# 96-sample nucleic acid extraction instrument

**Who and why**
- Hospital and public-health laboratories purify DNA and RNA from full plates of samples. By hand this ties up a technician and invites mix-ups.
- They need a closed benchtop instrument that is loaded once and runs alone.

**What it must do**
- Purify 96 samples in under 75 minutes.
- Move at least 1,000 µl per sample, and warm samples to 80 °C.
- Take at least six foil-sealed reagent trays, three bottles and two trays of 96 tips in one load.
- Let only disposable ware touch a sample.

**What it must fit**
- Magnetic-particle kits.
- Plates and trays on the ANSI/SLAS footprint, 127.76 × 85.48 mm; the deep-well plate is 44 mm high, with wells at 9 mm pitch.
- 1,000 µl tips up to 90 mm long. They seal on a taper of 6.8 mm widening 0.07 mm per mm, at about 5 N each.
- 100 to 240 V through an IEC C14 inlet, at most 500 VA.

**Limits**
- Bench space 1,500 mm wide and 900 mm deep; height 1,050 mm.
- Mass up to 200 kg.
- Loading from the front, with at most 30 N to pull any load out.
- Doors open with at most 40 N. Whatever opens for cleaning stays open by itself.
- An opened door stops the run.
- Room at 15 to 32 °C; every inside surface is wiped with 70% ethanol.

**Business**
- 150 a year; a premium product, where reliability outweighs cost.
- We build laboratory instruments. There is no budget for injection moulds, and a small team assembles with hand tools.

---

### What 75 minutes and 96 tips demand

An eight-channel head would visit twelve columns for every liquid step. At about 30 s a column that is 6 minutes a step, and ten steps use an hour before any incubation. I therefore move all 96 samples at once.

This sets the hardest load on the arm: 96 tips × 5 N = 480 N, pressed down each time tips are fitted. Stripping them takes a similar force, which stays within the head. The other cases are light: dosing, sliding racks and opening doors.

### Six lanes and two arms

The ware stands in six racks that slide out at the front: one for bottles, two for reagents, then tips, processing and waste. Five lanes are 160 mm wide and the bottle lane 80 mm, 880 mm together. The frame is 1,160 mm wide inside, so an arm can park at each end.

One arm with both tools would be cheaper, but dosing and sample transfer would wait for each other. I use two arms on shared rails. The left one carries four needles at 18 mm pitch, which cover the eight rows of a plate in two visits per column. The right one carries the 96-channel head.

### Pressing 480 N from a cantilever

A portal would need a further rail at the front, aligned with the rear, and both ends driven in step. I hang each arm from two rails on the rear wall, 130 mm apart. At the front tip tray the load is 517 mm from the beam's root, so the carriages alone would see 480 × 517 / 130 = 1,900 N each.

The sample beam therefore has a horn at its front end. Over the tip lane it bears up against an adjustable screw in the front frame, set 0.5 mm above it. Once in contact, the screw takes at most about 480 × 517 / 608 = 410 N.

The head hangs 145 mm to the side of the beam, and the screw does not stop twist. The 18 × 100 mm section turns about 8 mrad under 70 N m, or 0.8 mm across the 99 mm between the outer columns. Twelve set screws in the tip rack tilt the three trays to match the loaded head.

A NEMA 23 motor of 1.0 N m on a Tr8×2 screw gives about 2π × 1.0 / 0.002 × 0.3 = 940 N at 30% efficiency, roughly twice the need. The screw's shallow thread also holds the head without power.

### A piston inside 9 mm pitch

Each channel displaces air with a 6 mm piston over 40 mm: 28.3 mm² × 40 = 1,130 µl. A 7 mm piston with the same O-ring section would leave 0.3 mm between seal seats; the 6 mm one leaves 1.3 mm. A 5 mm piston would need 58 mm of stroke for the same volume, and a taller head.

The stainless pistons float by 0.15 mm in a common plate, so 96 bores need not match it exactly. Below zero the same plate travels 6 mm further and pushes a stripper plate down, which removes the tips without another motor. The PEEK cones are pressed into the aluminium cylinder block and held by a retainer plate.

### Heat and magnets under a plate that stays still

A gripper could carry the plate to a heater and then to a magnet, but 96 open samples would travel over the deck. Two fixed stations would each need a lift. I use one carrier with a heater on one face and magnets on the other. It slides under either of two bottomless pockets, rises, and turns over between uses.

The pin tips sweep a radius of 68 mm. With the lift 35 mm above its lower stop they clear the heat sink by about 7 mm and the rack by 9 mm.

There are 24 magnet pins of 3 mm, each serving four wells. The gap to each well is only 1.1 mm, so every pin stands in a plug that floats on O-rings. Two rails overlap the plate's top edge, so the heater can press the wells without lifting the plate out.

The heater block weighs about 0.38 kg. From 20 to 80 °C it needs 0.38 × 900 × 60 / 120 W = 171 s, before losses and the samples' own heat.

### Racks and doors in daily use

The racks are milled acetal and run dry on two ribs. A leaf spring drops into a slot and keeps each rack against its stop. 

The front flap swings down under the racks. Above it, the hood and middle panel rise together through 70° on two gas springs. Each door has two locks with 18 N catch magnets. The four reed contacts are in series, so one open door or broken lead signals the controller to stop the run.

### Making 150 a year without moulds

The frame is 8 and 10 mm aluminium plate, laser-cut, then drilled and tapped in jigs; the rear wall also has three milled pockets. The plates give flat faces for rails and racks, which a welded tube frame would need machining to provide. Arms' small parts are sawn from bar or cut from plate, and milling is kept mainly for parts with pockets or many close holes.

Large coloured covers and the flap are thermoformed ABS on simple forms, which asks for 3° of draft and round corners. Hood and roof are folded 2 mm aluminium. Windows are laser-cut PETG; the hood's is also bent hot.

Motors with drivers, profile rails, T5 belts, pumps, locks, O-rings, magnets and the foil heater are bought.

### Order of assembly

Feet, module and pumps go on the base first, while it is open from above. Side frames, deck, rear wall and rails follow, then guides, arm drives and the arms with their heads. Electrics, stays and side covers come next. The front frame closes the box; racks, flap, hood, roof and rear panel finish it. Arm positions and tray levels are set last.

### Check against the brief

- **96 samples in 75 minutes:** to be tested with a kit. A time plan must come first, since the four needles make 24 visits per reagent and plate.
- **1,000 µl:** met, 1,130 µl displaced; accuracy to be tested.
- **80 °C:** to be tested in the liquid; the heater foil may run at up to 90 °C.
- **Ware:** met, with eight reagent trays, four bottles and three tip trays. The plate nests are 128.4 × 86.2 mm.
- **Disposable contact:** met for samples, which touch only tips and plates. The needles must dose from above: with their lift at zero they end 335.5 − 312 = 23.5 mm over the plate.
- **90 mm tips:** met for travel. Raised cones stand 97 mm above the drip tray's rim, the highest thing below the parked head.
- **Tip sealing:** drive force met; even sealing across the twisted head is to be tested.
- **Size:** met, 1,356 mm wide, 811 mm deep over the rear sockets and 935 mm high over the hinges, doors shut. With the hood raised for cleaning the height is missed: it reaches about 1,200 mm, so no shelf may hang above. Must it stay under 1,050 mm then too? That would take a hood in two parts.
- **Mass:** met by estimate, 170 kg.
- **Power:** not shown yet. The C14 inlet feeds a 100 to 240 V supply. All loads but the controller board take 327 W at once; at 85% efficiency and a power factor of 0.9 that is 427 VA of the 500 allowed. The board's draw must be added, and a supply with power factor correction specified; without it the factor falls well below 0.9.
- **Rack pull of 30 N:** to be tested. I expect about 10 N, but more for the first 0.1 mm out of the latch. With a leaf of 0.6 mm that may take about 40 N, of which 3.5 N is sliding. The leaf is therefore 0.5 mm thick: 36.5 × (0.5 / 0.6)³ + 3.5 = 25 N. It also holds the rack less firmly; whether it keeps a full rack at its stop is to be tested too.
- **Doors at 40 N:** met at a slow pull; a quick one is to be tested. To break away, the flap needs at most 2 × 18 × 270 / 298 = 33 N; its dampers add up to 2 × 15 × 176 / 298 = 18 N once it moves. If a quick pull brings both at once, 51 N is too much and the dampers must be weaker. The hood needs (2 × 18 × 430 + 17,400 − 13,970) / 634 = 30 N, using its estimated weight.
- **Hood stays open:** missed; the gas springs nearly balance it, but tired springs could drop it on someone. A separate prop must latch by itself; the 16 mm gap in which the springs stand is too narrow for a locking tube. Where the prop stands, how it latches and how it is released have still to be worked out. The flap stays down by its own weight.
- **Open door stops the run:** to be tested. The series contacts signal the controller, which must stop the drives. They must also trip a safety relay, which isn't in the model yet, to cut the motors' supply even if the controller fails. It needs one contact for each arm and one for the heater module; the sample arm draws the most, 74 W / 24 V = 3.1 A.
- **Room temperature:** to be tested at 32 °C.
- **No injection moulds:** met; the instrument is not yet costed.
- **Hand tools:** open. Cones, bushes and clinch nuts are press fits, and the hood's cheeks are welded; which of these a hand press can do, and which must come ready joined, has to be settled.
- **Ethanol everywhere:** missed as long as the windows have not passed a wiping test. They, the strip below them and the lamp's lens are PETG, since acrylic can craze; until that test they are wiped with water only. The rails and lead screws of the arms and the heater module are open, and wiping takes off their grease. They are stainless steel, because plain steel would then rust, and must be greased again after each wipe; bellows would find no room, since the carriages run to the ends of their rails. The drip tray is bare, as a felt pad in it could not be wiped.

Two further points need watching: the heater's leads flex where they leave the turning axle, so their life, like that of the seals and lead nuts, must be tested before release, and the housing's openings and cut sheet edges still need a safety inspection. The edges are deburred and rounded before assembly.

The model below has neither the hood's prop nor the safety relay nor a hood in two parts. Its release waits for the prop, the relay, the corrected power supply and the tests and checks named above; the hood in two parts depends on your answer.

design.py (build123d, millimetres) builds the pieces and their assembly, and ends with product, the parts list, where each made piece names the folder of its shop programs. Its other words: bodies: what moves as one, the first standing still; joins: how the copies of a body hold; joints: a tree, each at 0 in the pose drawn; stops: copies that meet at the end of a range; loops: pins that close a linkage; couples: gears, screws, belts and cables; followers: pushed along until they touch; springs: their two ends; cables: drawn only; order: each copy with the way it comes from, and how far; show: about six seconds of the product at work; bends: pressed aside as the other moves; carries: the load of its use; yearly: how many are made in a year; spec: the ratings, loads, sizes and flows of such a product. Part 1 of 4:

FILE: design.py
"""Automated 96-sample nucleic acid extractor. The front face is y = 0, the bench z = 0."""
import math
from collections import defaultdict

from build123d import *


# Housing
HALF_WIDTH, DEPTH, TOP = 678, 800, 925
SKIRT, SEAM, GAP = 20, 570, 3
PANEL_X = 623
RIM_X = PANEL_X + GAP
COVER_DEPTH, NOSE_DEPTH, COVER_WALL = HALF_WIDTH - RIM_X, 35, 3.5
PANEL_DEPTH, PANEL_WALL, DRAFT, SKIN = 20, 2.6, 3, 2
FLAP_DEPTH = PANEL_DEPTH - 0.4  # the liner bears on the ribs, clear of the trimmed rim
FLAP_Z, MIDDLE_Z = (42, 333), (367, SEAM - GAP / 2)
NOSE_Z, NOSE_R = (FLAP_Z[1] + GAP, MIDDLE_Z[0] - GAP), 10
FRONT_R, REAR_R = 30, 20
WINDOW_X, WINDOW_Z, WINDOW_R, PANE_LAP, PANE = 391, (404, 532), 55, 12, 3
HOOD_WINDOW_Z, HOOD_WINDOW_R = 666, 48
HOOD_WINDOW_Y, HOOD_Y, ROOF_EDGE = 200, 300, 870
LAMP_AT, SWITCH_AT, PORT_AT, PORT_D = (547, 453), (557, 114), (718, 173), 116
FAN_AT, SWITCH_BOX, SWITCH_PANEL = (-280, 805), 46, 3
STRIP_Y, CHEEK_X, CHEEK, PORT_POST = 34, 606, 8, (700, PORT_AT[1])
PANEL_BAR, PANEL_BAR_Z = (20, 15, 1.5), (383.5, 552.5)
RIB_X = (-505, -250, 0, 250, 505)
HINGE_RISE, HINGE_REACH = 5, 20
FLAP_AXIS, HOOD_AXIS = (26, 35), (HOOD_Y + GAP / 2, TOP + HINGE_RISE)
FLAP_OPEN, HOOD_OPEN = 90, 70
FLAP_STAY = ((380, 265), (33, 214))  # pin on the frame, pin on the door, as (y, z)
HOOD_STAY = ((256, 835), (30, 700))
STAY_BLOCK, STAY_PIN_HEAD = 22, 13
FLAP_STAY_X, HOOD_STAY_X, HOOD_HINGE_X = RIB_X[-1] - 14, CHEEK_X - 8, 545

# Frame
FRAME_X, PLATE, WALL = 580, 8, 10
BASE_Z, DECK_Z, FRONT_Y, WALL_Y, REAR_Y = 30, 285, 54, 718, DEPTH - SKIN
DECK_Y = FRONT_Y + PLATE
POST_X, POST_WIDTH = (-210, 110), 18
COVER_POST, POST_D = HALF_WIDTH - COVER_WALL - FRAME_X - WALL, 25

# Racks: the nests take ANSI/SLAS plates, 127.76 x 85.48
LANE, GUIDE_WIDTH, STEM, RIB = 160, 18, 8, 5
BOTTLE_X, REAGENT_X, TIP_X, PROCESS_X, WASTE_X = -410, (-290, -130), 30, 190, 350
SHALLOW, DEEP, NEST_DEPTH = 28, 70, 22
LANES = [(BOTTLE_X, LANE / 2, SHALLOW), *((x, LANE, SHALLOW) for x in (*REAGENT_X, PROCESS_X)), (TIP_X, LANE, DEEP), (WASTE_X, LANE, DEEP)]
HOLD_DOWN_X = (PROCESS_X - LANE / 2, PROCESS_X + LANE / 2)
GUIDE_X = sorted({x + s * pitch / 2 for x, pitch, _ in LANES for s in (-1, 1)})
NEST, NEST_PITCH, LEAD_IN = (128.4, 86.2), 92, 0.8
NEST_Y = [165 + NEST_PITCH * k for k in range(4)]
RACK_Y, RACK_Z, RACK_PULL = (27, 502), DECK_Z + RIB, 450
PARK_Y, WASH_X = 558, -210
TRAY_POST = 30  # tips to 101 long pass over the drip tray
WELL_PITCH = 9

# Drives: T5 belts on 30-tooth pulleys, Tr8x2 screws, size 15 profile rails
NEMA_17, NEMA_23, ARM_SHAFT = (42, 74), (56.4, 68), 6.35  # square, length with driver
BELT_RATIO, BELT_SQUEEZE = 30 * 5 / 360, 0.3
PULLEY_R, BELT, LEAD, SCREW_LENGTH = 23.5, 1.5, 2, 150
RAIL_HEIGHT, X_RAIL_HEIGHT, CARRIAGE, STOP_R = 16, 28, 74, 5
X_RAIL, Y_RAIL, Z_RAIL, MODULE_RAIL = 1080, 480, 190, 166
X_RAIL_Z, X_PULLEY, X_BELT_OFFSET = (570, 700), 550, 60
BLOCK_OFFSET = X_BELT_OFFSET - PULLEY_R - BELT
ROOT_Y = WALL_Y - X_RAIL_HEIGHT - PLATE
BEAM, BEAM_Z, Y_RAIL_Y, Y_IDLER, Y_MOTOR = 18, 490, 358, 90, 640
BELT_SHIFT, BEAM_TOP, HORN_Z = BEAM / 2 + RAIL_HEIGHT - PULLEY_R, 680, 626
SPACER, NUT_FLANGE, NUT_LENGTH, STOP_OFFSET = 52, 6, 17, 26

# Lift stage, in its own x from the beam's face toward the head
COLUMN_X = (RAIL_HEIGHT, RAIL_HEIGHT + WALL)
SLIDE_X, SLIDE = COLUMN_X[1] + RAIL_HEIGHT, 16
COLUMN_Z, SLIDE_Z, SLIDE_CARRIAGE_Z, STAGE_HALF = (440, 735), (410, 670), 566, 35
LIFT_SCREW, Z_RANGE = (34, -55), (-66, 50)
Z_RAIL_Z = SLIDE_CARRIAGE_Z + sum(Z_RANGE) / 2

# Sample head, in its own z from the ends of the cones
HEAD, HEAD_Z, BLOCK_Z = (156, 104), 370, (36, 94)
HEAD_X = SLIDE_X + SLIDE + HEAD[0] / 2
RETAINER, COLLAR = 5, 2
STRIPPER_Z, GLAND, PISTON_PLATE_Z, PISTON_PLATE = 10.5, 4, 104, 6
PISTON_D, PISTON_LENGTH, PISTON_FLOAT, BORE, SEAL_BORE = 6, 60, 0.15, 6.2, 7.7
STROKE, EJECT = 40, PISTON_PLATE_Z - BLOCK_Z[1] - GLAND  # 1130 microlitres a channel
DRIVE_Z = PISTON_PLATE_Z + PISTON_PLATE
HEAD_NUT_Z = DRIVE_Z + PLATE + SPACER
HEAD_TOP_Z = HEAD_NUT_Z + STROKE + NUT_LENGTH + 1.6 - PLATE
SPRING_SEAT, SPRING_D, SPRING_WIRE, SPRING_LENGTH, SPRING_FREE = 74, 9, 0.8, 24.5, 32
GUIDE_BUSH, AXLE_BUSH, BUSH_PRESS = 13, 12, 0.04
NEEDLE_X, NEEDLE_Y, NEEDLE_Z = SLIDE_X + SLIDE + 12, (-27, -9, 9, 27), 337
NEEDLE_D, NEEDLE_LENGTH, NEEDLE_BEVEL = 3, 135, 45

# Heater and magnet module, in the axes of a lift stage
CARRIER, CARRIER_X, CARRIER_Z, LIFT_RANGE = (110, 74), 172, 185, (-35, 51)
TURN_RANGE, DIMPLE, LEAD_OUT, AXLE_BORE = (-182, 2), 4, 36, 4.5
CARRIER_FACES, INSULATOR, FOIL, HEATER, MAGNET_PLATE = (-16, 20), 5, 1, 18, 12
HEATER_Z = CARRIER_FACES[0] - INSULATOR - FOIL
FORK_Y, FORK_Z, TURN_MOTOR_X = 56.2, (CARRIER_Z - 34, CARRIER_Z + 6), 77
BED_Z, BED_CARRIAGE_X, BED_EDGE = BASE_Z + RAIL_HEIGHT + PLATE, 85, 62
FORK_CARRIAGE_Z = FORK_Z[1] - 1 - CARRIAGE / 2
LIFT_RAIL_Z = FORK_CARRIAGE_Z + LIFT_RANGE[1] + (CARRIAGE - MODULE_RAIL) / 2
SLIDE_PULLEYS, SLIDE_BELT_Y = (20, 240), BED_EDGE + BELT + PULLEY_R
SINK_HEIGHT = CARRIER_Z + LIFT_RANGE[0] + HEATER_Z - HEATER - BED_Z
SINK_X = CARRIER_X + 2  # the heater comes down beside the sink's fan
MODULE = Pos(PROCESS_X, NEST_Y[3] + CARRIER_X) * Rot(Z=-90)

# Electrics and fluids
SUPPLY_AT, BOARD_AT, BOARD = (400, 810), (60, 810), (160, 100, 2.4)
EARTHS = {"wall": [(540, 760), (560, 800)], "base": [(530, 660), (200, 46)], "front": [(530, 70)], "liner": [(200, 70)],
          "cheek": [(230, 900)], "roof": [(540, 755), (540, 380)], "rear": [(510, 730)]}
INLET_AT, DATA_AT, UNION_AT = (460, 690), (300, 690), [(-400, 100), (-440, 100)]
GROMMETS = {"reagent": (-160, 760), "sample": (230, 760), "mains": (555, 200), "module": (-100, 200), "fluids": (-420, 100), "left": (-555, 380), "right": (555, 380)}
LOCK_LEAD, LOCK_LENGTH = 28, 30
CATCH_D, CATCH_BORE, CATCH_HEIGHT, CATCH_GAP = 15, 10, 2, 0.2  # the ring magnet lies behind the lock's face, which stops the door
PUMP_AT, WASTE_PUMP_AT, TUBE_HOLE = (-280, 220), (-280, 560), (-545, 600)

# Mains switch, from the rocker's pivot: in each pole a sprung plunger snaps over the ridge of the contact blade
ROCKER_THROW, ROCKER_HALF, ROCKER_UNDER, CHAMBER = 14, 12, -1, (7, 16, 21)
ROCKER_LOW = Vector(0, -ROCKER_HALF, ROCKER_UNDER).rotate(Axis.X, ROCKER_THROW).Z
BOSS_D, BOSS_LENGTH, BOSS_LEAN = 6, 12.5, Rot(X=-ROCKER_THROW / 2)
PLUNGER_D, PLUNGER_TIP, PLUNGER_REACH, PLUNGER_LIFT = 3.5, 0.8, 15, 1
CLICK_D, CLICK_WIRE, CLICK_LENGTH, CLICK_FREE, CLICK_RATE = 3.2, 0.4, 7, 9, 1.4
BLADE, BLADE_WIDTH, BLADE_SLOPE = 0.6, 6, 20
RIDGE_Z = -(PLUNGER_REACH * math.cos(math.radians(BLADE_SLOPE + ROCKER_THROW / 2)) + PLUNGER_TIP) / math.cos(math.radians(BLADE_SLOPE))

PITCH = {3: 0.5, 4: 0.7, 5: 0.8, 6: 1, 8: 1.25}  # metric coarse
CLEAR = {3: 3.4, 4: 4.5, 5: 5.5, 6: 6.6}
PILOT = 3.3  # for 4.2 thread-forming screws
LEFT, RIGHT, FRONT, BACK, DOWN, UP = (-1, 0, 0), (1, 0, 0), (0, -1, 0), (0, 1, 0), (0, 0, -1), (0, 0, 1)
ABOVE, BELOW = (Align.CENTER, Align.CENTER, Align.MIN), (Align.CENTER, Align.CENTER, Align.MAX)
CUT, SIDES = Mode.SUBTRACT, (-1, 1)


def grid(du, dv, at=(0, 0), nu=2, nv=2):
    return [(at[0] + du * (i - (nu - 1) / 2), at[1] + dv * (j - (nv - 1) / 2)) for i in range(nu if du else 1) for j in range(nv if dv else 1)]


def on(way, level, points=((0, 0),)):
    """Places on the face that looks along way; the points are the other two coordinates, in the order x, y, z."""
    k = [abs(v) for v in way].index(1)
    return [Location(Plane((*p[:k], level, *p[k:]), x_dir=BACK if k == 0 else RIGHT, z_dir=way)) for p in points]


def within(place, spots):
    return [place * spot for spot in spots]


def rail_holes(length, wide=True, used=True):
    """A rail's holes about its middle; every second row takes screws."""
    pitch = 40 if wide else 60
    count = round(length / pitch)
    rows = [k for k in range(count) if not used or min(k, count - 1 - k) % 2 == 0]
    return [(pitch * (k - (count - 1) / 2), v) for k in rows for v in ((-11.5, 11.5) if wide else (0,))]


# Hole patterns, each shared by the pieces that it joins and by its screws
WELLS, PINS = grid(WELL_PITCH, WELL_PITCH, nu=12, nv=8), grid(2 * WELL_PITCH, 2 * WELL_PITCH, nu=6, nv=4)
FEET = grid(1020, 580, (0, 410))
BASE_SCREWS = grid(2 * FRAME_X + WALL, 310, (0, 430), nv=3) + grid(600, 0, (0, FRONT_Y + PLATE / 2))
FRONT_SCREWS = grid(2 * FRAME_X + WALL, 275, (0, 335), nv=3)
FINGER_SCREWS = [(x, DECK_Z - PLATE / 2) for x in GUIDE_X]
DECK_SCREWS = grid(280, 0, (394, DECK_Z - PLATE / 2), nu=3)
DECK_REAR_SCREWS = grid(400, 0, (0, DECK_Z - PLATE / 2))
WALL_SCREWS = grid(0, 260, (WALL_Y + WALL / 2, 460), nv=4)
LOWER_POSTS, UPPER_POSTS = grid(590, 460, (395, 300)), [(100, 620), (690, 620), (440, 840), (690, 840)]
ROOF_SCREWS, REAR_SCREWS = grid(2 * FRAME_X + WALL, 330, (0, 525)), grid(2 * FRAME_X + WALL, 380, (0, 450), nv=3)
REAR_POSTS = [(0, 150), (-60, 600), (-100, 855), (230, 855)]
APRON_SCREWS, HATCH_AT, HATCH_SCREWS = grid(920, 140, (0, 122)), [(-270, 118), (350, 118)], grid(190, 120)
GUARD_SCREWS, STRIP_SCREWS, SPLASH_SCREWS = grid(100, 0, (PROCESS_X, 240)), grid(480, 0, (0, 386), nu=3), grid(900, 0, (0, 315))
SWITCH_SCREWS, POLES = grid(0, 52), grid(10, 0)
BLOCK_AT = [(s * (CHEEK_X - 15), z) for s in SIDES for z in (406, 530)]
FLAP_LOCKS, HOOD_LOCKS = grid(2 * RIB_X[-1], 0, (0, 305)), grid(2 * (CHEEK_X - 50), 0, (0, 500))
LEAD_HOLES = [SWITCH_AT, *((x, z + LOCK_LEAD) for x, z in FLAP_LOCKS + HOOD_LOCKS)]
LINER_Z, CHEEK_SCREWS = (90, FLAP_LOCKS[0][1]), [(12, z) for _, z in BLOCK_AT[:2]]
LEAF_SCREWS, STAY_SCREWS = grid(28, 0, (0, HINGE_REACH)), grid(0, 28)
GUIDE_SCREWS, DETENT_SCREWS = grid(0, 180, (0, 282), nv=3), grid(0, 9, (0, 37))
TRAY_SCREWS, WASH_SCREWS, PUMP_SCREWS = grid(110, 0), grid(0, 92), grid(100, 0)
FAN_SCREWS, SUPPLY_SCREWS, BOARD_SCREWS = grid(105, 105), grid(150, 50), grid(150, 90)
TERMINALS, SIGNAL_PLUGS = grid(14, 0, (0, -43), nu=9), grid(20, 0, (0, 42), nu=5)
MOTOR_SCREWS, BIG_MOTOR_SCREWS, MOUNT_SCREWS, NUT_SCREWS = grid(31, 31), grid(47.14, 47.14), grid(68, 0), grid(0, 24)
CARRIAGE_SCREWS, X_CARRIAGE_SCREWS = grid(35, 45), grid(26, 26)
BELT_BLOCK_SCREWS, BELT_PLATE_SCREWS = grid(26, 0, (0, -8)), grid(0, 17, (0, 12))
ROOT_SCREWS, TROUGH_SCREWS = [(0, 510), (0, 648), (0, 668)], grid(0, 340, (0, 340))
Y_STOPS = [(Y_RAIL_Y + s * (Y_RAIL / 2 + STOP_R), BEAM_Z + s * STOP_OFFSET) for s in SIDES]
Z_STOPS = grid(0, Z_RAIL + 2 * STOP_R, (STOP_OFFSET, Z_RAIL_Z))
LIFT_STOP = [(STOP_OFFSET, LIFT_RAIL_Z + MODULE_RAIL / 2 + STOP_R)]
COLUMN_SCREWS, SLIDE_SCREWS = grid(0, 40, (sum(COLUMN_X) / 2, 0)), grid(0, 40, (SLIDE_X + PLATE / 2, -8))
HEAD_SCREWS, HEAD_COVER_SCREWS, READER_SCREWS = grid(32, 24, (0, 60)), grid(144, 0, (0, 86)), grid(28, 0, (0, 70))
PILLARS, EJECTORS, GLAND_SCREWS, PISTON_SCREWS = grid(128, 0), grid(124, 60), grid(44, 92, nu=3), grid(116, 34)
HEATER_SCREWS, MAGNET_SCREWS, AXLE_SCREWS = grid(72, 36), grid(100, 36), grid(100, 0)
CARRIER_STOPS = grid(62, 0, (0, 14.6))
LEVEL_SCREWS = [spot for y in NEST_Y[:3] for spot in grid(124, 82, (0, y))]
THRUST_AT = (TIP_X + HEAD_X + BEAM / 2, HORN_Z + 14)
FORK_SCREWS = grid(0, 26, (SLIDE_X + PLATE / 2, sum(FORK_Z) / 2))
SINK_SCREWS, SINK_FAN_SCREWS = grid(0, 102), grid(40, 0, (0, SINK_HEIGHT - 4))
SLIDE_RAIL = Pos(BED_CARRIAGE_X + NEST_PITCH / 2, 0, BASE_Z)
SLIDE_STOPS = grid(MODULE_RAIL + 2 * STOP_R, 0, (0, STOP_OFFSET))

# Each arm: the side on which its head hangs, its beam's x, its head's y, and its travel along x
ARMS = {"sample": (-1, WASTE_X + HEAD_X + BEAM / 2, NEST_Y[3], (-325, 5)),
        "reagent": (1, BOTTLE_X - NEEDLE_X - BEAM / 2, NEST_Y[1], (-5, 660))}
X_STOPS = [(x + end + s * (20 + STOP_R), X_RAIL_Z[0] - hand * (BLOCK_OFFSET - 8)) for hand, x, _, travel in ARMS.values() for s, end in zip(SIDES, travel)]


# ---------------------------------------------------------------- features

def span(u0, u1, v0, v1, r=0, mode=Mode.ADD):
    """A rectangle between its edges."""
    with Locations(((u0 + u1) / 2, (v0 + v1) / 2)):
        RectangleRounded(abs(u1 - u0), abs(v1 - v0), r, mode=mode) if r else Rectangle(abs(u1 - u0), abs(v1 - v0), mode=mode)


def outline(*corners, mode=Mode.ADD):
    """A polygon of corners (u, v) or (u, v, radius), anticlockwise."""
    with BuildSketch(mode=Mode.PRIVATE) as shape:
        Polygon(*[c[:2] for c in corners], align=None)
        for u, v, r in (c for c in corners if len(c) == 3):
            fillet(shape.vertices().sort_by_distance((u, v, 0))[0], r)
    add(shape.sketch, mode=mode)


def brick(x0, x1, y0, y1, z0, z1, mode=Mode.ADD):
    with Locations((x0, y0, z0)):
        Box(x1 - x0, y1 - y0, z1 - z0, align=Align.MIN, mode=mode)


def rod(d, z0, z1, mode=Mode.ADD):
    with Locations((0, 0, z0)):
        Cylinder(d / 2, z1 - z0, align=ABOVE, mode=mode)


def holes(spots, d, depth):
    with Locations(*spots):
        Cylinder(d / 2, depth, align=BELOW, mode=CUT)


def drilled(spot, d, depth):
    """A blind hole with the drill's point."""
    holes([spot], d, depth)
    with Locations(spot * Pos(Z=-depth)):
        Cone(0, d / 2, 0.3 * d, align=BELOW, mode=CUT)


def tapped(spots, size, depth):
    """Blind threads, drilled three pitches deeper."""
    holes(spots, size - PITCH[size], depth + 3 * PITCH[size])
    holes(spots, size, depth)


def folded(fold, x0, x1):
    """Sheet from x0 to x1. fold: the corners (y, z) of one face, its thickness to the right of that face, and each bend's inside radius."""
    corners, thickness, radii = fold
    ways = [(Vector(b) - Vector(a)).normalized() for a, b in zip(corners, corners[1:])]
    mitres = [(a + b) / (1 + a.dot(b)) for a, b in zip(ways[:1] + ways, ways + ways[-1:])]
    far = [(y + thickness * m.Y, z - thickness * m.X) for (y, z), m in zip(corners, mitres)]
    near = list(corners)
    for k, r in enumerate(radii, 1):
        left = ways[k - 1].cross(ways[k]).Z > 0
        near[k], far[k] = (*near[k], r + thickness * (not left)), (*far[k], r + thickness * left)
    with BuildPart() as p:
        with BuildSketch(Plane.YZ.offset(x0)):
            outline(*far, *near[::-1])
        extrude(amount=x1 - x0)
    return p.part


def turned(profile):
    with BuildPart() as p:
        with BuildSketch(Plane.XZ):
            Polygon(*profile, align=None)
        revolve(axis=Axis.Z)
    return p.part


def make_tube(d, bore, length):
    with BuildPart() as p:
        rod(d, 0, length)
        Hole(bore / 2)
    return p.part


def tray(box, radii, height, edge, wall=0, below=0):
    """A drafted body with a rounded top edge, over box = (u0, u1, v0, v1) at z = 0; with wall, the room inside it, which is the forming tool."""
    inset = wall / math.cos(math.radians(DRAFT)) - below * math.tan(math.radians(DRAFT))
    u0, u1, v0, v1 = box[0] + inset, box[1] - inset, box[2] + inset, box[3] - inset
    with BuildPart() as p:
        with BuildSketch(Plane.XY.offset(-below)):
            outline(*[(*c, r - inset) for c, r in zip([(u0, v0), (u1, v0), (u1, v1), (u0, v1)], radii)])
        extrude(amount=below + height - wall, taper=DRAFT)
        fillet(p.edges().group_by(Axis.Z)[-1], edge - wall)
    return p.part


# ---------------------------------------------------------------- housing

FLAP_FORM = ((-PANEL_X, PANEL_X, *FLAP_Z), (8, 8, 13, 13), FLAP_DEPTH, 5.6)
MIDDLE_FORM = ((-PANEL_X, PANEL_X, *MIDDLE_Z), (13, 13, 8, 8), PANEL_DEPTH, 5.6)
HOOD_FOLD = ([(18, SEAM + GAP / 2), (0, SEAM + GAP / 2), (0, TOP), (HOOD_Y, TOP), (HOOD_Y, TOP - 16)], SKIN, (2, FRONT_R - SKIN, 2))
PANE_FOLD = ([(SKIN, HOOD_WINDOW_Z - PANE_LAP), (SKIN, TOP - SKIN), (HOOD_WINDOW_Y + PANE_LAP, TOP - SKIN)], PANE, (FRONT_R - SKIN - PANE,))
ROOF_FOLD = ([(HOOD_Y + GAP, TOP - 21), (HOOD_Y + GAP, TOP), (DEPTH, TOP), (DEPTH, ROOF_EDGE)], SKIN, (2, REAR_R - SKIN))
STRIP_FOLD = ([(STRIP_Y, FLAP_Z[1] - 5), (STRIP_Y, 374), (FRONT_Y - PANE, 374), (FRONT_Y - PANE, 396)], PANE, (3, 3))
GUARD_FOLD = ([(FRONT_Y, 256), (FRONT_Y, 216), (FRONT_Y - 20, 216)], SKIN, (2,))


def cover_form(side, upper):
    """A side cover lies with its rim on z = 0; its x runs to the rear on the right, to the front on the left. It is formed 40 past the seam."""
    box = (*sorted((0, side * DEPTH)), *((SEAM - 40, TOP) if upper else (SKIRT, SEAM + 40)))
    return box, (15, 15, *((REAR_R, FRONT_R)[::side] if upper else (15, 15))), COVER_DEPTH, 11


def make_upper_cover(side):
    form = cover_form(side, True)
    with BuildPart() as p:
        add(tray(*form))
        add(tray(*form, COVER_WALL), mode=CUT)
        split(bisect_by=Plane.ZX.offset(SEAM + GAP / 2))
    return p.part


def make_lower_cover(side):
    form = cover_form(side, False)
    with BuildPart() as p:
        add(tray(*form, below=NOSE_DEPTH))
        add(tray(*form, COVER_WALL, NOSE_DEPTH), mode=CUT)
        with BuildSketch(Plane.YZ):  # the rim is trimmed back, but for the nose beside the strip
            outline((0, 0), (NOSE_Z[0], 0, NOSE_R), (NOSE_Z[0], -NOSE_DEPTH), (NOSE_Z[1], -NOSE_DEPTH), (NOSE_Z[1], 0, NOSE_R),
                    (MIDDLE_Z[1], 0), (MIDDLE_Z[1], 2 * COVER_DEPTH), (0, 2 * COVER_DEPTH))
        extrude(amount=2 * DEPTH, both=True, mode=Mode.INTERSECT)
        brick(*sorted((side * DEPTH / 2, side * 2 * DEPTH)), 0, TOP, -NOSE_DEPTH, 0, CUT)
        if side > 0:
            holes(on(UP, COVER_DEPTH, [PORT_AT]), PORT_D, COVER_WALL)
    return p.part


def make_port_cover():
    with BuildPart() as p:
        rod(PORT_D - GAP, 0, SKIN)
    return p.part


def make_cover_post():
    with BuildPart() as p:
        rod(POST_D, 0, COVER_POST)
        drilled(*on(DOWN, 0), PILOT, 18)
    return p.part


def make_hood():
    with BuildPart() as p:
        add(folded(HOOD_FOLD, -PANEL_X, PANEL_X))
        with BuildSketch(Plane.XZ):
            span(-WINDOW_X, WINDOW_X, HOOD_WINDOW_Z, 2 * TOP, HOOD_WINDOW_R)
        extrude(amount=-FRONT_R, mode=CUT)
        with BuildSketch(Plane.XY.offset(TOP)):
            span(-WINDOW_X, WINDOW_X, -HOOD_Y, HOOD_WINDOW_Y, HOOD_WINDOW_R)
        extrude(amount=-FRONT_R, mode=CUT)
        holes(on(UP, TOP, [(s * HOOD_HINGE_X + u, HOOD_AXIS[0] - v) for s in SIDES for u, v in LEAF_SCREWS]), 5.4, SKIN)
    return p.part


def make_hood_pane():
    return folded(PANE_FOLD, -WINDOW_X - PANE_LAP, WINDOW_X + PANE_LAP)


def make_hood_cheek():
    """Its tail meets the head of the gas spring's pin when the hood is open."""
    y, z, _ = Vector(HOOD_STAY[0]) - Vector(HOOD_AXIS)
    radial = Pos(*HOOD_AXIS) * Rot(Z=math.degrees(math.atan2(z, y)) + HOOD_OPEN)
    tail = [(*tuple((radial * Pos(r, STAY_PIN_HEAD / 2 + v)).position)[:2], 3) for r, v in ((78, 0), (115, 0), (115, 17), (64, 17))]
    with BuildPart() as p:
        with BuildSketch(Plane.YZ):
            outline((4, 380, 2), (48, 380, 10), (48, 878, 60), *tail, (HOOD_Y - 6, 901, 6), (HOOD_Y - 6, TOP - SKIN), (SKIN, TOP - SKIN, FRONT_R - SKIN),
                    (SKIN, SEAM + 10), (23, SEAM + 10, 4), (23, SEAM - 12, 4), (4, SEAM - 12, 2))
        extrude(amount=CHEEK)
        holes(on(LEFT, 0, CHEEK_SCREWS + EARTHS["cheek"]), 4, CHEEK)
        holes(on(LEFT, 0, [HOOD_STAY[1]]), 6, CHEEK)
    return p.part


def make_roof():
    with BuildPart() as p:
        add(folded(ROOF_FOLD, -PANEL_X, PANEL_X))
        holes(on(UP, TOP, ROOF_SCREWS + EARTHS["roof"]), CLEAR[4], SKIN)
        holes(on(UP, TOP, [(s * HOOD_HINGE_X + u, HOOD_AXIS[0] + v) for s in SIDES for u, v in LEAF_SCREWS]), 5.4, SKIN)
    return p.part


def make_rear_panel():
    with BuildPart() as p:
        with BuildSketch():
            span(-PANEL_X, PANEL_X, BASE_Z - PLATE, ROOF_EDGE - 1, 3)
            with Locations(*grid(70, 14, (FAN_AT[0], 790), 3, 8), *grid(70, 14, (SUPPLY_AT[0], 790), 3, 8)):
                SlotOverall(56, 5, mode=CUT)
            with Locations(INLET_AT):
                Rectangle(47.5, 28, mode=CUT)  # IEC C14 inlet module
            for points, d in ((REAR_SCREWS + REAR_POSTS + EARTHS["rear"], CLEAR[4]), ([DATA_AT, *UNION_AT], 12.2)):
                with Locations(*points):
                    Circle(d / 2, mode=CUT)
        extrude(amount=1)
    return p.part


def make_middle_panel():
    with BuildPart() as p:
        add(tray(*MIDDLE_FORM))
        add(tray(*MIDDLE_FORM, PANEL_WALL), mode=CUT)
        with BuildSketch():
            span(-WINDOW_X, WINDOW_X, *WINDOW_Z, WINDOW_R)
            with Locations(LAMP_AT):
                RectangleRounded(13, 15, 3.5)
        extrude(amount=PANEL_DEPTH, mode=CUT)
    return p.part


def make_middle_pane():
    with BuildPart() as p:
        with BuildSketch():
            span(-WINDOW_X - PANE_LAP, WINDOW_X + PANE_LAP, WINDOW_Z[0] - PANE_LAP, WINDOW_Z[1] + PANE_LAP, WINDOW_R + PANE_LAP)
        extrude(amount=PANE)
    return p.part


def make_lamp_lens():
    with BuildPart() as p:
        with BuildSketch():
            RectangleRounded(30, 30, 3)
        extrude(amount=PANE)
    return p.part


def make_panel_block():
    with BuildPart() as p:
        brick(-15, 15, PANEL_WALL, PANEL_WALL + 20, -15, 15)
        holes(on(RIGHT, 15, [(CHEEK_SCREWS[0][0], 0)]), CLEAR[4], 30)
    return p.part


def make_panel_bar():
    width, height, wall = PANEL_BAR
    with BuildPart() as p:
        with BuildSketch(Plane.YZ):
            Rectangle(width, height)
            Rectangle(width - 2 * wall, height - 2 * wall, mode=CUT)
        extrude(amount=CHEEK_X - 2, both=True)
    return p.part


def make_strike_post():
    return make_tube(POST_D, PILOT, PANEL_DEPTH + 1 - PANEL_WALL)


def make_strip():
    half = RIM_X - NOSE_DEPTH - 1
    with BuildPart() as p:
        add(folded(STRIP_FOLD, -half, half))
        holes(on(BACK, FRONT_Y, STRIP_SCREWS), 5.2, PANE)
    return p.part


def make_flap():
    with BuildPart() as p:
        add(tray(*FLAP_FORM))
        add(tray(*FLAP_FORM, PANEL_WALL), mode=CUT)
        with BuildSketch(), Locations(SWITCH_AT):
            RectangleRounded(30, 39, 3.2)
        extrude(amount=PANEL_DEPTH, mode=CUT)
    return p.part


def rib_holes(x, outer=True):
    """The liner's screws; the outer ribs also take hinge and stay."""
    more = [(x + u, FLAP_AXIS[1] + v) for u, v in LEAF_SCREWS] + [(x, FLAP_STAY[1][1] + v) for _, v in STAY_SCREWS]
    return [(x, z) for z in LINER_Z] + more * outer


def make_flap_rib():
    with BuildPart() as p:
        brick(-22, 22, PANEL_WALL, PANEL_DEPTH, FLAP_Z[0] + 7, FLAP_Z[1] - 7)
        holes(on(BACK, PANEL_DEPTH, rib_holes(0)), PILOT, PANEL_DEPTH)
    return p.part


def make_flap_liner():
    with BuildPart() as p:
        with BuildSketch():
            span(-PANEL_X + 1, PANEL_X - 1, FLAP_Z[0] + 1, FLAP_Z[1] - 1, 12)
            with Locations(SWITCH_AT):
                RectangleRounded(52, 74, 5, mode=CUT)
            with Locations(*[spot for x in RIB_X for spot in rib_holes(x, abs(x) == RIB_X[-1])], *EARTHS["liner"]):
                Circle(CLEAR[4] / 2, mode=CUT)
        extrude(amount=1)
    return p.part


def make_stay_block():
    with BuildPart() as p:
        brick(-6, 6, -20, 20, 0, STAY_BLOCK)
        holes(on(DOWN, 0, STAY_SCREWS), CLEAR[4], STAY_BLOCK)
        holes(on(RIGHT, 6, [(0, 12)]), 6, 12)
    return p.part


def make_strike():
    return make_tube(30, CLEAR[4], 3)


def make_switch_box():
    with BuildPart() as p:
        with BuildSketch():
            RectangleRounded(44, 64, 4)
        extrude(amount=SWITCH_BOX)
        with BuildSketch():
            RectangleRounded(34, 40, 5.5)
        extrude(amount=SWITCH_BOX - SWITCH_PANEL, mode=CUT)
        with BuildSketch():
            RectangleRounded(22.2, 30.2, 2.2)
        extrude(amount=SWITCH_BOX, mode=CUT)
        holes(on(DOWN, 0, SWITCH_SCREWS), PILOT, 14)
    return p.part


def make_apron():
    with BuildPart() as p:
        with BuildSketch():
            span(-475, 475, BASE_Z + 4, 212, 3)
            with Locations(*HATCH_AT):
                RectangleRounded(160, 110, 10, mode=CUT)
            with Locations(*APRON_SCREWS, *[(x + u, z + v) for x, z in HATCH_AT for u, v in HATCH_SCREWS]):
                Circle(CLEAR[4] / 2, mode=CUT)
        extrude(amount=SKIN)
    return p.part


def make_hatch():
    with BuildPart() as p:
        with BuildSketch():
            RectangleRounded(208, 160, 3)
            Circle(5.5, mode=CUT)
            with Locations(*HATCH_SCREWS):
                Circle(CLEAR[4] / 2, mode=CUT)
        extrude(amount=SKIN)
    return p.part


def make_guard():
    with BuildPart() as p:
        add(folded(GUARD_FOLD, *HOLD_DOWN_X))
        holes(on(BACK, FRONT_Y, GUARD_SCREWS), CLEAR[4], SKIN)
    return p.part


# ---------------------------------------------------------------- frame

def make_base():
    with BuildPart() as p:
        with BuildSketch():
            span(-FRAME_X - WALL, FRAME_X + WALL, FRONT_Y - 15, REAR_Y, 3)
            with Locations(*grid(0, 18, (PROCESS_X, 220), nv=6)):
                SlotOverall(110, 8, mode=CUT)  # air for the heat sink
        extrude(amount=-PLATE)
        rail, motor = MODULE * Pos(Z=-BASE_Z) * SLIDE_RAIL, MODULE * Pos(SLIDE_PULLEYS[0], SLIDE_BELT_Y)
        holes(on(UP, 0, BASE_SCREWS), CLEAR[4], PLATE)
        holes(on(UP, 0, FEET), 8, PLATE)
        holes(on(UP, 0, EARTHS["base"]), 4, PLATE)
        holes(on(UP, 0, [(s * RIB_X[-1] + u, FLAP_AXIS[0] + v) for s in SIDES for u, v in LEAF_SCREWS]), 4, PLATE)
        holes(on(UP, 0, [(x + u, y + v) for x, y in (PUMP_AT, WASTE_PUMP_AT) for u, v in PUMP_SCREWS]), 4, PLATE)
        holes(within(rail, on(UP, 0, rail_holes(MODULE_RAIL))) + within(motor, on(UP, 0, MOUNT_SCREWS)), 4, PLATE)
        holes(within(rail, on(UP, 0, SLIDE_STOPS)) + [MODULE * Pos(SLIDE_PULLEYS[1], SLIDE_BELT_Y)], 6, PLATE)
    return p.part


def make_side_frame():
    top = TOP - SKIN
    with BuildPart() as p:
        with BuildSketch(Plane.YZ):
            outline((DECK_Y, BASE_Z), (REAR_Y, BASE_Z), (REAR_Y, top, REAR_R), (HOOD_Y + 10, top), (HOOD_Y + 10, 870, 10), (DECK_Y, 870, 10))
            for y0, y1 in ((125, 380), (410, 665)):
                for z0, z1 in ((70, 240), (325, 590), (630, 810)):
                    span(y0, y1, z0, z1, 25, CUT)
        extrude(amount=WALL / 2, both=True)
        holes(on(RIGHT, WALL / 2, DECK_SCREWS + LOWER_POSTS + UPPER_POSTS + [PORT_POST]), CLEAR[4], WALL)
        holes(on(RIGHT, WALL / 2, WALL_SCREWS), CLEAR[5], WALL)
        holes(on(RIGHT, WALL / 2, [HOOD_STAY[0]]), 6, WALL)
        for way, level, points in ((DOWN, BASE_Z, BASE_SCREWS), (FRONT, DECK_Y, FRONT_SCREWS), (UP, top, ROOF_SCREWS), (BACK, REAR_Y, REAR_SCREWS)):
            tapped(on(way, level, [(0, v) for x, v in points if x > FRAME_X]), 4, 11)
    return p.part


def make_front_frame():
    with BuildPart() as p:
        with BuildSketch(Plane.XZ):
            span(-FRAME_X - WALL, FRAME_X + WALL, BASE_Z, 655, 2)
            edges = (-500, *POST_X, 500)
            for x0, x1 in zip(edges, edges[1:]):
                span(x0 + POST_WIDTH / 2, x1 - POST_WIDTH / 2, 398, 625, 15, CUT)
            for x, pitch, height in LANES:
                body, ribs = (pitch - GUIDE_WIDTH) / 2 + 0.5, (pitch - STEM) / 2 + 0.7
                span(x - body, x + body, RACK_Z - height - 3, FLAP_Z[1] - 5, 3, CUT)
                span(x - ribs, x + ribs, DECK_Z - 1, RACK_Z + 2, 0, CUT)
            with Locations(*HATCH_AT):
                RectangleRounded(160, 110, 10, mode=CUT)
            with Locations(*grid(2 * FLAP_STAY_X, 0, (0, 178))):
                SlotOverall(126, 20, rotation=90, mode=CUT)
            with Locations(*LEAD_HOLES):
                Circle(8, mode=CUT)
        extrude(amount=-PLATE)
        switch = [(SWITCH_AT[0] + u, SWITCH_AT[1] + v) for u, v in SWITCH_SCREWS]
        hatches = [(x + u, z + v) for x, z in HATCH_AT for u, v in HATCH_SCREWS]
        holes(on(FRONT, 0, FRONT_SCREWS + FINGER_SCREWS + FLAP_LOCKS + HOOD_LOCKS + switch), CLEAR[4], PLATE)
        holes(on(FRONT, 0, [(x, z) for x in POST_X for z in (425, 480)]), CLEAR[5], PLATE)
        holes(on(FRONT, 0, APRON_SCREWS + GUARD_SCREWS + STRIP_SCREWS + EARTHS["front"] + hatches), 4, PLATE)
        holes(on(FRONT, 0, [(THRUST_AT[0] + v, THRUST_AT[1]) for _, v in STAY_SCREWS]), 4, PLATE)
        holes(on(FRONT, 0, [LAMP_AT]), 8, PLATE)
        tapped(on(DOWN, BASE_Z, [(x, PLATE / 2) for x, _ in BASE_SCREWS if abs(x) < FRAME_X]), 4, 11)
    return p.part


def make_rear_wall():
    with BuildPart() as p:
        brick(-FRAME_X, FRAME_X, 0, WALL, BASE_Z, TOP - 5)
        with BuildSketch(Plane.XZ), Locations(*grid(340, 0, (-80, 405), nu=3)):
            RectangleRounded(200, 130, 12)
        extrude(amount=-6, mode=CUT)
        holes(on(FRONT, 0, [FAN_AT]), 116, WALL)
        holes(on(FRONT, 0, GROMMETS.values()), 32, WALL)
        for s in SIDES:
            z = X_RAIL_Z[0] + s * X_BELT_OFFSET
            motor_seat(on(FRONT, 0, [(s * X_PULLEY, z)])[0], WALL, big=True)
            holes(on(FRONT, 0, [(-s * X_PULLEY, z)]), 6, WALL)
        holes(on(FRONT, 0, X_STOPS), 6, WALL)
        holes(on(FRONT, 0, DECK_REAR_SCREWS + [(SUPPLY_AT[0] + u, SUPPLY_AT[1] + v) for u, v in SUPPLY_SCREWS]), CLEAR[4], WALL)
        fan = [(FAN_AT[0] + u, FAN_AT[1] + v) for u, v in FAN_SCREWS]
        holes(on(FRONT, 0, [(x, z) for z in X_RAIL_Z for x, _ in rail_holes(X_RAIL, False)] + fan + SPLASH_SCREWS + REAR_POSTS + EARTHS["wall"]), 4, WALL)
        holes(on(FRONT, 0, [(BOARD_AT[0] + u, BOARD_AT[1] + v) for u, v in BOARD_SCREWS]), 3, WALL)
        for way, s in zip((LEFT, RIGHT), SIDES):
            tapped(on(way, s * FRAME_X, [(WALL / 2, z) for _, z in WALL_SCREWS]), 5, 14)
    return p.part


def make_deck():
    with BuildPart() as p:
        with BuildSketch():
            span(-FRAME_X, FRAME_X, DECK_Y, WALL_Y)
            for x, pitch, _ in LANES:
                span(x - (pitch - GUIDE_WIDTH) / 2, x + (pitch - GUIDE_WIDTH) / 2, 0, RACK_Y[1], 4, CUT)
            with Locations((WASH_X, PARK_Y), TUBE_HOLE):
                Circle(8, mode=CUT)
        extrude(amount=-PLATE)
        holes(on(UP, 0, [(x, y) for x in GUIDE_X for _, y in GUIDE_SCREWS] + [(WASTE_X + u, PARK_Y) for u, _ in TRAY_SCREWS]), 4, PLATE)
        holes(on(UP, 0, [(WASH_X, PARK_Y + v) for _, v in WASH_SCREWS]), 4, PLATE)
        holes(on(UP, 0, [(s * RIB_X[-1], FLAP_STAY[0][0] + v) for s in SIDES for _, v in STAY_SCREWS]), 4, PLATE)
        holes(on(UP, 0, [(x, RACK_Y[1] + v) for x, _, _ in LANES for _, v in DETENT_SCREWS]), 3, PLATE)
        for way, level, points in ((FRONT, DECK_Y, FINGER_SCREWS), (BACK, WALL_Y, DECK_REAR_SCREWS), (LEFT, -FRAME_X, DECK_SCREWS), (RIGHT, FRAME_X, DECK_SCREWS)):
            tapped(on(way, level, [(u, -PLATE / 2) for u, _ in points]), 4, 11)
    return p.part


def make_splash_strip():
    with BuildPart() as p:
        brick(-FRAME_X + 1, FRAME_X - 1, -6, 0, DECK_Z, DECK_Z + 50)
        holes(on(BACK, 0, SPLASH_SCREWS), CLEAR[4], 6)
    return p.part


# ---------------------------------------------------------------- deck and racks

GUIDE_HALF = [(STEM / 2, 0), (STEM / 2, RIB + 0.6), (GUIDE_WIDTH / 2, RIB + 0.6), (GUIDE_WIDTH / 2, 9)]
HOLD_DOWN_HALF = GUIDE_HALF + [(14, 28), (22, 28), (22, 31), (11.5, 31), (5.5, 9)]
DETENT_FOLD = ([(48, 0), (26, 0), (20, 12), (-1, 9), (-9, 2.7), (-17, 10.5)], 0.5, (2.5,) * 4)


def mirrored(half):
    return half + [(-u, *rest) for u, *rest in half[::-1]]


def make_guide(half=GUIDE_HALF):
    with BuildPart() as p:
        with BuildSketch(Plane.XZ.offset(-RACK_Y[1])):
            Polygon(*mirrored(half), align=None)
        extrude(amount=RACK_Y[1] - DECK_Y - 1)
        holes(on(UP, 9, GUIDE_SCREWS), CLEAR[4], 9)
    return p.part


def make_hold_down_rail():
    return make_guide(HOLD_DOWN_HALF)


def make_detent():
    with BuildPart() as p:
        add(folded(DETENT_FOLD, -8, 8))
        holes(on(DOWN, 0, DETENT_SCREWS), CLEAR[3], 1)
    return p.part


def rack(height, nests=NEST_Y, wells=(), floor=0, pitch=LANE, nest=NEST):
    """A rack, top on z = 0. Under the nests named in wells it is hollow down to its floor."""
    body, ribs = (pitch - GUIDE_WIDTH) / 2 - 0.7, (pitch - STEM) / 2 - 0.3
    with BuildPart() as p:
        with BuildSketch():
            span(-ribs, ribs, *RACK_Y, 6)
        extrude(amount=-RIB)
        with BuildSketch():
            span(-body, body, *RACK_Y, 6)
        extrude(amount=-SHALLOW)
        with BuildSketch():
            span(-body, body, NEST_Y[0] - 50, RACK_Y[1], 6)
        extrude(amount=-height)
        with BuildSketch(), Locations(*[(0, y) for y in nests]):
            Rectangle(*nest)
            with GridLocations(nest[0] - 6, nest[1] - 6, 2, 2):
                Circle(4.5)  # corner relief
        extrude(amount=-NEST_DEPTH, mode=CUT)
        chamfer([edge for wire in p.faces().sort_by(Axis.Z)[-1].inner_wires() for edge in wire.edges()], LEAD_IN)
        for y in wells:
            with BuildSketch(), Locations((0, y)):
                RectangleRounded(120, 80, 8.5)
            extrude(amount=floor - height, mode=CUT)
        with BuildSketch(Plane.XY.offset(-SHALLOW)):  # finger grip
            span(-body + 6, body - 6, RACK_Y[0] + 4, 100, 8.5)
        extrude(amount=SHALLOW - RIB, mode=CUT)
        with BuildSketch():  # label field
            span(-body + 8, body - 8, RACK_Y[0] + 5, RACK_Y[0] + 27, 4.5)
        extrude(amount=-1, mode=CUT)
        with BuildSketch(), Locations((0, RACK_Y[1] + DETENT_FOLD[0][4][0] - 1)):
            SlotOverall(28, 7)  # the detent bears on its rear edge, and so holds the rack against its stop
        extrude(amount=-3, mode=CUT)
    return p.part


def make_bottle_rack():
    return rack(SHALLOW, pitch=LANE / 2, nest=(46, NEST[1]))


def make_reagent_rack():
    return rack(SHALLOW)


def make_tip_rack():
    with BuildPart() as p:
        add(rack(DEEP, NEST_Y[:3], NEST_Y[:3], 4))
        tapped(on(UP, -NEST_DEPTH, LEVEL_SCREWS), 4, 11)  # set screws level each tray to the head under thrust
    return p.part


def make_processing_rack():
    return rack(SHALLOW, wells=NEST_Y[2:])


def make_waste_rack():
    return rack(DEEP, wells=NEST_Y, floor=4)


def make_output_block():
    """An uncooled adapter on the ANSI/SLAS footprint, for the wells of the output plate."""
    with BuildPart() as p:
        with BuildSketch():
            RectangleRounded(127.76, 85.48, 3.2)
        extrude(amount=6.1)
        with BuildSketch():
            RectangleRounded(123, 81, 6)
        extrude(amount=34)
        with BuildSketch(Plane.XY.offset(34)), GridLocations(2 * WELL_PITCH, 0, 5, 1):
            Rectangle(2.2, 90)
        extrude(amount=-3, mode=CUT)
        holes(on(UP, 34, WELLS), 5.2, 12)
    return p.part


def make_drip_tray():
    with BuildPart() as p:
        with BuildSketch():
            RectangleRounded(130, 90, 8)
        extrude(amount=8)
        with BuildSketch(Plane.XY.offset(8)):
            RectangleRounded(124, 84, 6.5)
        extrude(amount=-5, mode=CUT)
        holes(on(UP, 3, TRAY_SCREWS), CLEAR[4], 3)
    return p.part


def make_wash_well():
    with BuildPart() as p:
        with BuildSketch():
            RectangleRounded(28, 104, 4)
        extrude(amount=28)
        with BuildSketch(Plane.XY.offset(28)):
            RectangleRounded(16, 76, 4.5)
        extrude(amount=-15, mode=CUT)
        holes(on(UP, 28, WASH_SCREWS), CLEAR[4], 28)
        holes(on(DOWN, 0), 6, 13)
    return p.part


# ---------------------------------------------------------------- arms

def motor_seat(place, thickness, big=False):
    """NEMA 17, or NEMA 23 with its holes tapped M5."""
    holes([place], 38.6 if big else 22.5, thickness)
    holes(within(place, on(UP, 0, BIG_MOTOR_SCREWS if big else MOTOR_SCREWS)), 5 if big else CLEAR[3], thickness)


def upright(points, z):
    """The holes of a rail or carriage that runs up and down."""
    return [(v, z + u) for u, v in points]


def make_arm_plate():
    with BuildPart() as p:
        with BuildSketch(Plane.XZ):
            span(-35, 35, ROOT_SCREWS[0][1] - 12, X_RAIL_Z[1] + 25, 5)
        extrude(amount=-PLATE)
        holes(on(FRONT, 0, [(u, z + v) for z in X_RAIL_Z for u, v in X_CARRIAGE_SCREWS]), CLEAR[4], PLATE)
        holes(on(FRONT, 0, [(u, X_RAIL_Z[0] + s * (BLOCK_OFFSET + v)) for s in SIDES for u, v in BELT_BLOCK_SCREWS]), CLEAR[4], PLATE)
        holes(on(FRONT, 0, ROOT_SCREWS), CLEAR[5], PLATE)
    return p.part


def make_beam(hand):
    low, seat, high, side, shift = BEAM_Z - 50, BEAM_Z - 16, BEAM_Z + 50, (hand, 0, 0), hand * BELT_SHIFT
    # While tips are pressed on, the sample beam's horn bears up against the thrust screw
    horn = [(152, high, 5), (DECK_Y + 22, HORN_Z, 3), (DECK_Y + 4, HORN_Z, 3), (DECK_Y + 4, HORN_Z - 22, 5)] * (hand < 0)
    with BuildPart() as p:
        with BuildSketch(Plane.YZ):
            outline((Y_IDLER - 15, low, 5), (Y_MOTOR - 44, low, 5), (Y_MOTOR - 44, seat, 2), (Y_MOTOR - 28, seat), (Y_MOTOR - 28, BEAM_Z + 12, 4),
                    (Y_MOTOR + 28, BEAM_Z + 12, 4), (Y_MOTOR + 28, seat), (ROOT_Y, seat), (ROOT_Y, BEAM_TOP), (ROOT_Y - 30, BEAM_TOP, 10), (570, high, 20),
                    *horn, (Y_IDLER + 28, high, 5), (Y_IDLER + 28, seat, 2), (Y_IDLER - 15, seat, 2))
        extrude(amount=BEAM / 2, both=True)
        tapped(on(side, hand * BEAM / 2, [(Y_RAIL_Y + u, BEAM_Z + v) for u, v in rail_holes(Y_RAIL)]), 4, 9)
        tapped(on(side, hand * BEAM / 2, Y_STOPS), 6, 10)
        tapped(on(BACK, ROOT_Y, ROOT_SCREWS), 5, 14)
        holes(on(DOWN, low, [(shift, Y_IDLER)]), 6, seat - low)
        holes(on(DOWN, low, [(shift, Y_IDLER)]), CLEAR[6], 20)
        tapped(on(UP, high, TROUGH_SCREWS) + on(DOWN, seat, [(shift, Y_MOTOR + u) for u, _ in MOUNT_SCREWS]), 4, 10)
    return p.part


TROUGH_HALF = [(15, 0), (15, 15), (13, 15), (13, 2)]


def make_cable_trough():
    with BuildPart() as p:
        with BuildSketch(Plane.XZ.offset(-555)):
            Polygon(*mirrored(TROUGH_HALF), align=None)
        extrude(amount=395)
        holes(on(UP, 2, TROUGH_SCREWS), CLEAR[4], 2)
    return p.part


def make_motor_mount():
    with BuildPart() as p:
        with BuildSketch():
            RectangleRounded(80, 42, 4)
        extrude(amount=5)
        motor_seat(Pos(Z=5), 5)
        holes(on(UP, 5, MOUNT_SCREWS), CLEAR[4], 5)
    return p.part


def make_belt_block():
    with BuildPart() as p:
        brick(-20, 20, -16, 0, 0, 25)
        tapped(on(DOWN, 0, BELT_BLOCK_SCREWS), 4, 11)
        tapped(on(BACK, 0, BELT_PLATE_SCREWS), 3, 8)
    return p.part


def make_belt_plate():
    with BuildPart() as p:
        with BuildSketch(Plane.XZ):
            span(-10, 10, 0.3, 24, 2)
        extrude(amount=-2)
        holes(on(FRONT, 0, BELT_PLATE_SCREWS), CLEAR[3], 2)
    return p.part

def make_column():
    """It rides on the beam's carriage, and clamps the belt against it in its groove."""
    carriage = on(RIGHT, COLUMN_X[1], [(u, BEAM_Z + v) for u, v in CARRIAGE_SCREWS])
    with BuildPart() as p:
        brick(*COLUMN_X, -STAGE_HALF, STAGE_HALF, *COLUMN_Z)
        brick(COLUMN_X[0], COLUMN_X[0] + BELT - BELT_SQUEEZE, -STAGE_HALF, STAGE_HALF, BEAM_Z - 5.5, BEAM_Z + 5.5, CUT)
        holes(carriage, CLEAR[4], WALL)
        holes(carriage, 8.2, 4)
        holes(on(RIGHT, COLUMN_X[1], upright(rail_holes(Z_RAIL), Z_RAIL_Z)), 4, WALL)
        holes(on(RIGHT, COLUMN_X[1], Z_STOPS), 6, WALL)
        tapped(on(UP, COLUMN_Z[1], COLUMN_SCREWS), 5, 14)
    return p.part


def make_lift_plate():
    x, y = LIFT_SCREW
    with BuildPart() as p:
        with BuildSketch():
            outline((x - 30, y - 30, 4), (x + 30, y - 30, 4), (x + 30, y + 30, 4), (COLUMN_X[1] + 4, 30, 4), (x - 30, 30, 4))
        extrude(amount=PLATE)
        motor_seat(Pos(x, y, PLATE), PLATE, big=True)
        holes(on(UP, PLATE, COLUMN_SCREWS), CLEAR[5], PLATE)
    return p.part


def make_slide_plate():
    with BuildPart() as p:
        brick(SLIDE_X, SLIDE_X + SLIDE, -STAGE_HALF, STAGE_HALF, *SLIDE_Z)
        holes(on(LEFT, SLIDE_X, upright(CARRIAGE_SCREWS, SLIDE_CARRIAGE_Z) + [(y, HEAD_Z + z) for y, z in HEAD_SCREWS]), CLEAR[4], SLIDE)
        tapped(on(UP, SLIDE_Z[1], SLIDE_SCREWS), 4, 11)
    return p.part


def make_nut_plate():
    """Its neck reaches over the carriage, close to the rail."""
    (x, y), inner, outer = LIFT_SCREW, SLIDE_X - 5, SLIDE_X + 11
    with BuildPart() as p:
        with BuildSketch():
            outline((x - 16, y - 18, 6), (outer, y - 18, 6), (outer, 20, 2), (inner, 20, 2), (inner, -24, 6), (COLUMN_X[1] + 2, y + 18, 4), (x - 16, y + 18, 6))
            with Locations(LIFT_SCREW):
                Circle(7.25, mode=CUT)
        extrude(amount=PLATE)
        holes(on(UP, PLATE, SLIDE_SCREWS), CLEAR[4], PLATE)
        holes(within(Pos(x, y), on(UP, PLATE, NUT_SCREWS)), 4, PLATE)
    return p.part


def make_spacer():
    return make_tube(8, 5, SPACER)


def make_needle_holder():
    x = SLIDE_X + SLIDE
    with BuildPart() as p:
        brick(x, x + 20, -STAGE_HALF, STAGE_HALF, 42.5, 77.5)
        holes(on(UP, 77.5, [(NEEDLE_X, y) for y in NEEDLE_Y]), NEEDLE_D + 0.2, 35)
        tapped(on(RIGHT, x + 20, [(y, 50) for y in NEEDLE_Y]), 3, 13)
        tapped(on(LEFT, x, HEAD_SCREWS), 4, 11)
    return p.part


def make_needle():
    with BuildPart() as p:
        rod(NEEDLE_D, -NEEDLE_D, NEEDLE_LENGTH)
        Hole(NEEDLE_D / 2 - 0.5)
        split(bisect_by=Plane.XY.rotated((0, -NEEDLE_BEVEL, 0)))  # the bevel pierces the foil
    return p.part


# ---------------------------------------------------------------- sample head

# The cone takes 1000 microlitre tips: 6.8 at its end, widening 0.07 a mm; its spigot is pressed 0.08 tight
CONE = [(3.4, 0), (3.855, 13), (3.855, BLOCK_Z[0] - COLLAR), (4.25, BLOCK_Z[0] - COLLAR), (4.25, BLOCK_Z[0]), (3.14, BLOCK_Z[0]), (3.14, 41.5), (2.9, 42)]
CONE_BORE = 3.6
PISTON = [(0, 0), (2.5, 0), (PISTON_D / 2, 1.5), (PISTON_D / 2, PISTON_LENGTH - 2), (4, PISTON_LENGTH - 2), (4, PISTON_LENGTH), (0, PISTON_LENGTH)]
HEAD_COVER_Z = (50, 300)
HEAD_COVER_FOLD = ([(-HEAD[0] / 2 + 1, HEAD[1] / 2 + 1), (HEAD[0] / 2 + 1, HEAD[1] / 2 + 1), (HEAD[0] / 2 + 1, -HEAD[1] / 2 - 1)], 1, (1,))


def make_cylinder_block():
    low, high = BLOCK_Z
    with BuildPart() as p:
        with BuildSketch(Plane.XY.offset(low)):
            RectangleRounded(*HEAD, 6)
        extrude(amount=high - low)
        holes(on(UP, high, EJECTORS), 10.6, high - SPRING_SEAT)
        tapped(on(UP, high, GLAND_SCREWS) + on(DOWN, low, GLAND_SCREWS), 3, 9)
        holes(on(UP, high, PILLARS), CLEAR[5], high - low)
        holes(on(DOWN, low, PILLARS), 9.5, 46)
        tapped(on(LEFT, -HEAD[0] / 2, HEAD_SCREWS), 4, 11)
        tapped(on(RIGHT, HEAD[0] / 2, READER_SCREWS), 4, 11)
        tapped(on(BACK, HEAD[1] / 2, HEAD_COVER_SCREWS) + on(FRONT, -HEAD[1] / 2, HEAD_COVER_SCREWS), 3, 9)
        holes(on(UP, high, WELLS + EJECTORS), BORE, high - low)
        holes(on(UP, high, WELLS), SEAL_BORE, 1.3)  # O-ring 6 x 1, squeezed 15%
    return p.part


def make_tip_cone():
    return turned([(CONE_BORE / 2, 0), *CONE, (CONE_BORE / 2, CONE[-1][1])])


def make_cone_retainer():
    """It holds the cones by their collars while tips are stripped."""
    with BuildPart() as p:
        with BuildSketch():
            RectangleRounded(114, 102, 3)
        extrude(amount=-RETAINER)
        with BuildSketch():
            RectangleRounded(109, 73, 4.5)
        extrude(amount=-COLLAR - 0.05, mode=CUT)
        holes(on(UP, 0, GLAND_SCREWS), CLEAR[3], RETAINER)
        holes(on(UP, 0, WELLS), 7.9, RETAINER)
    return p.part


def make_piston():
    return turned(PISTON)
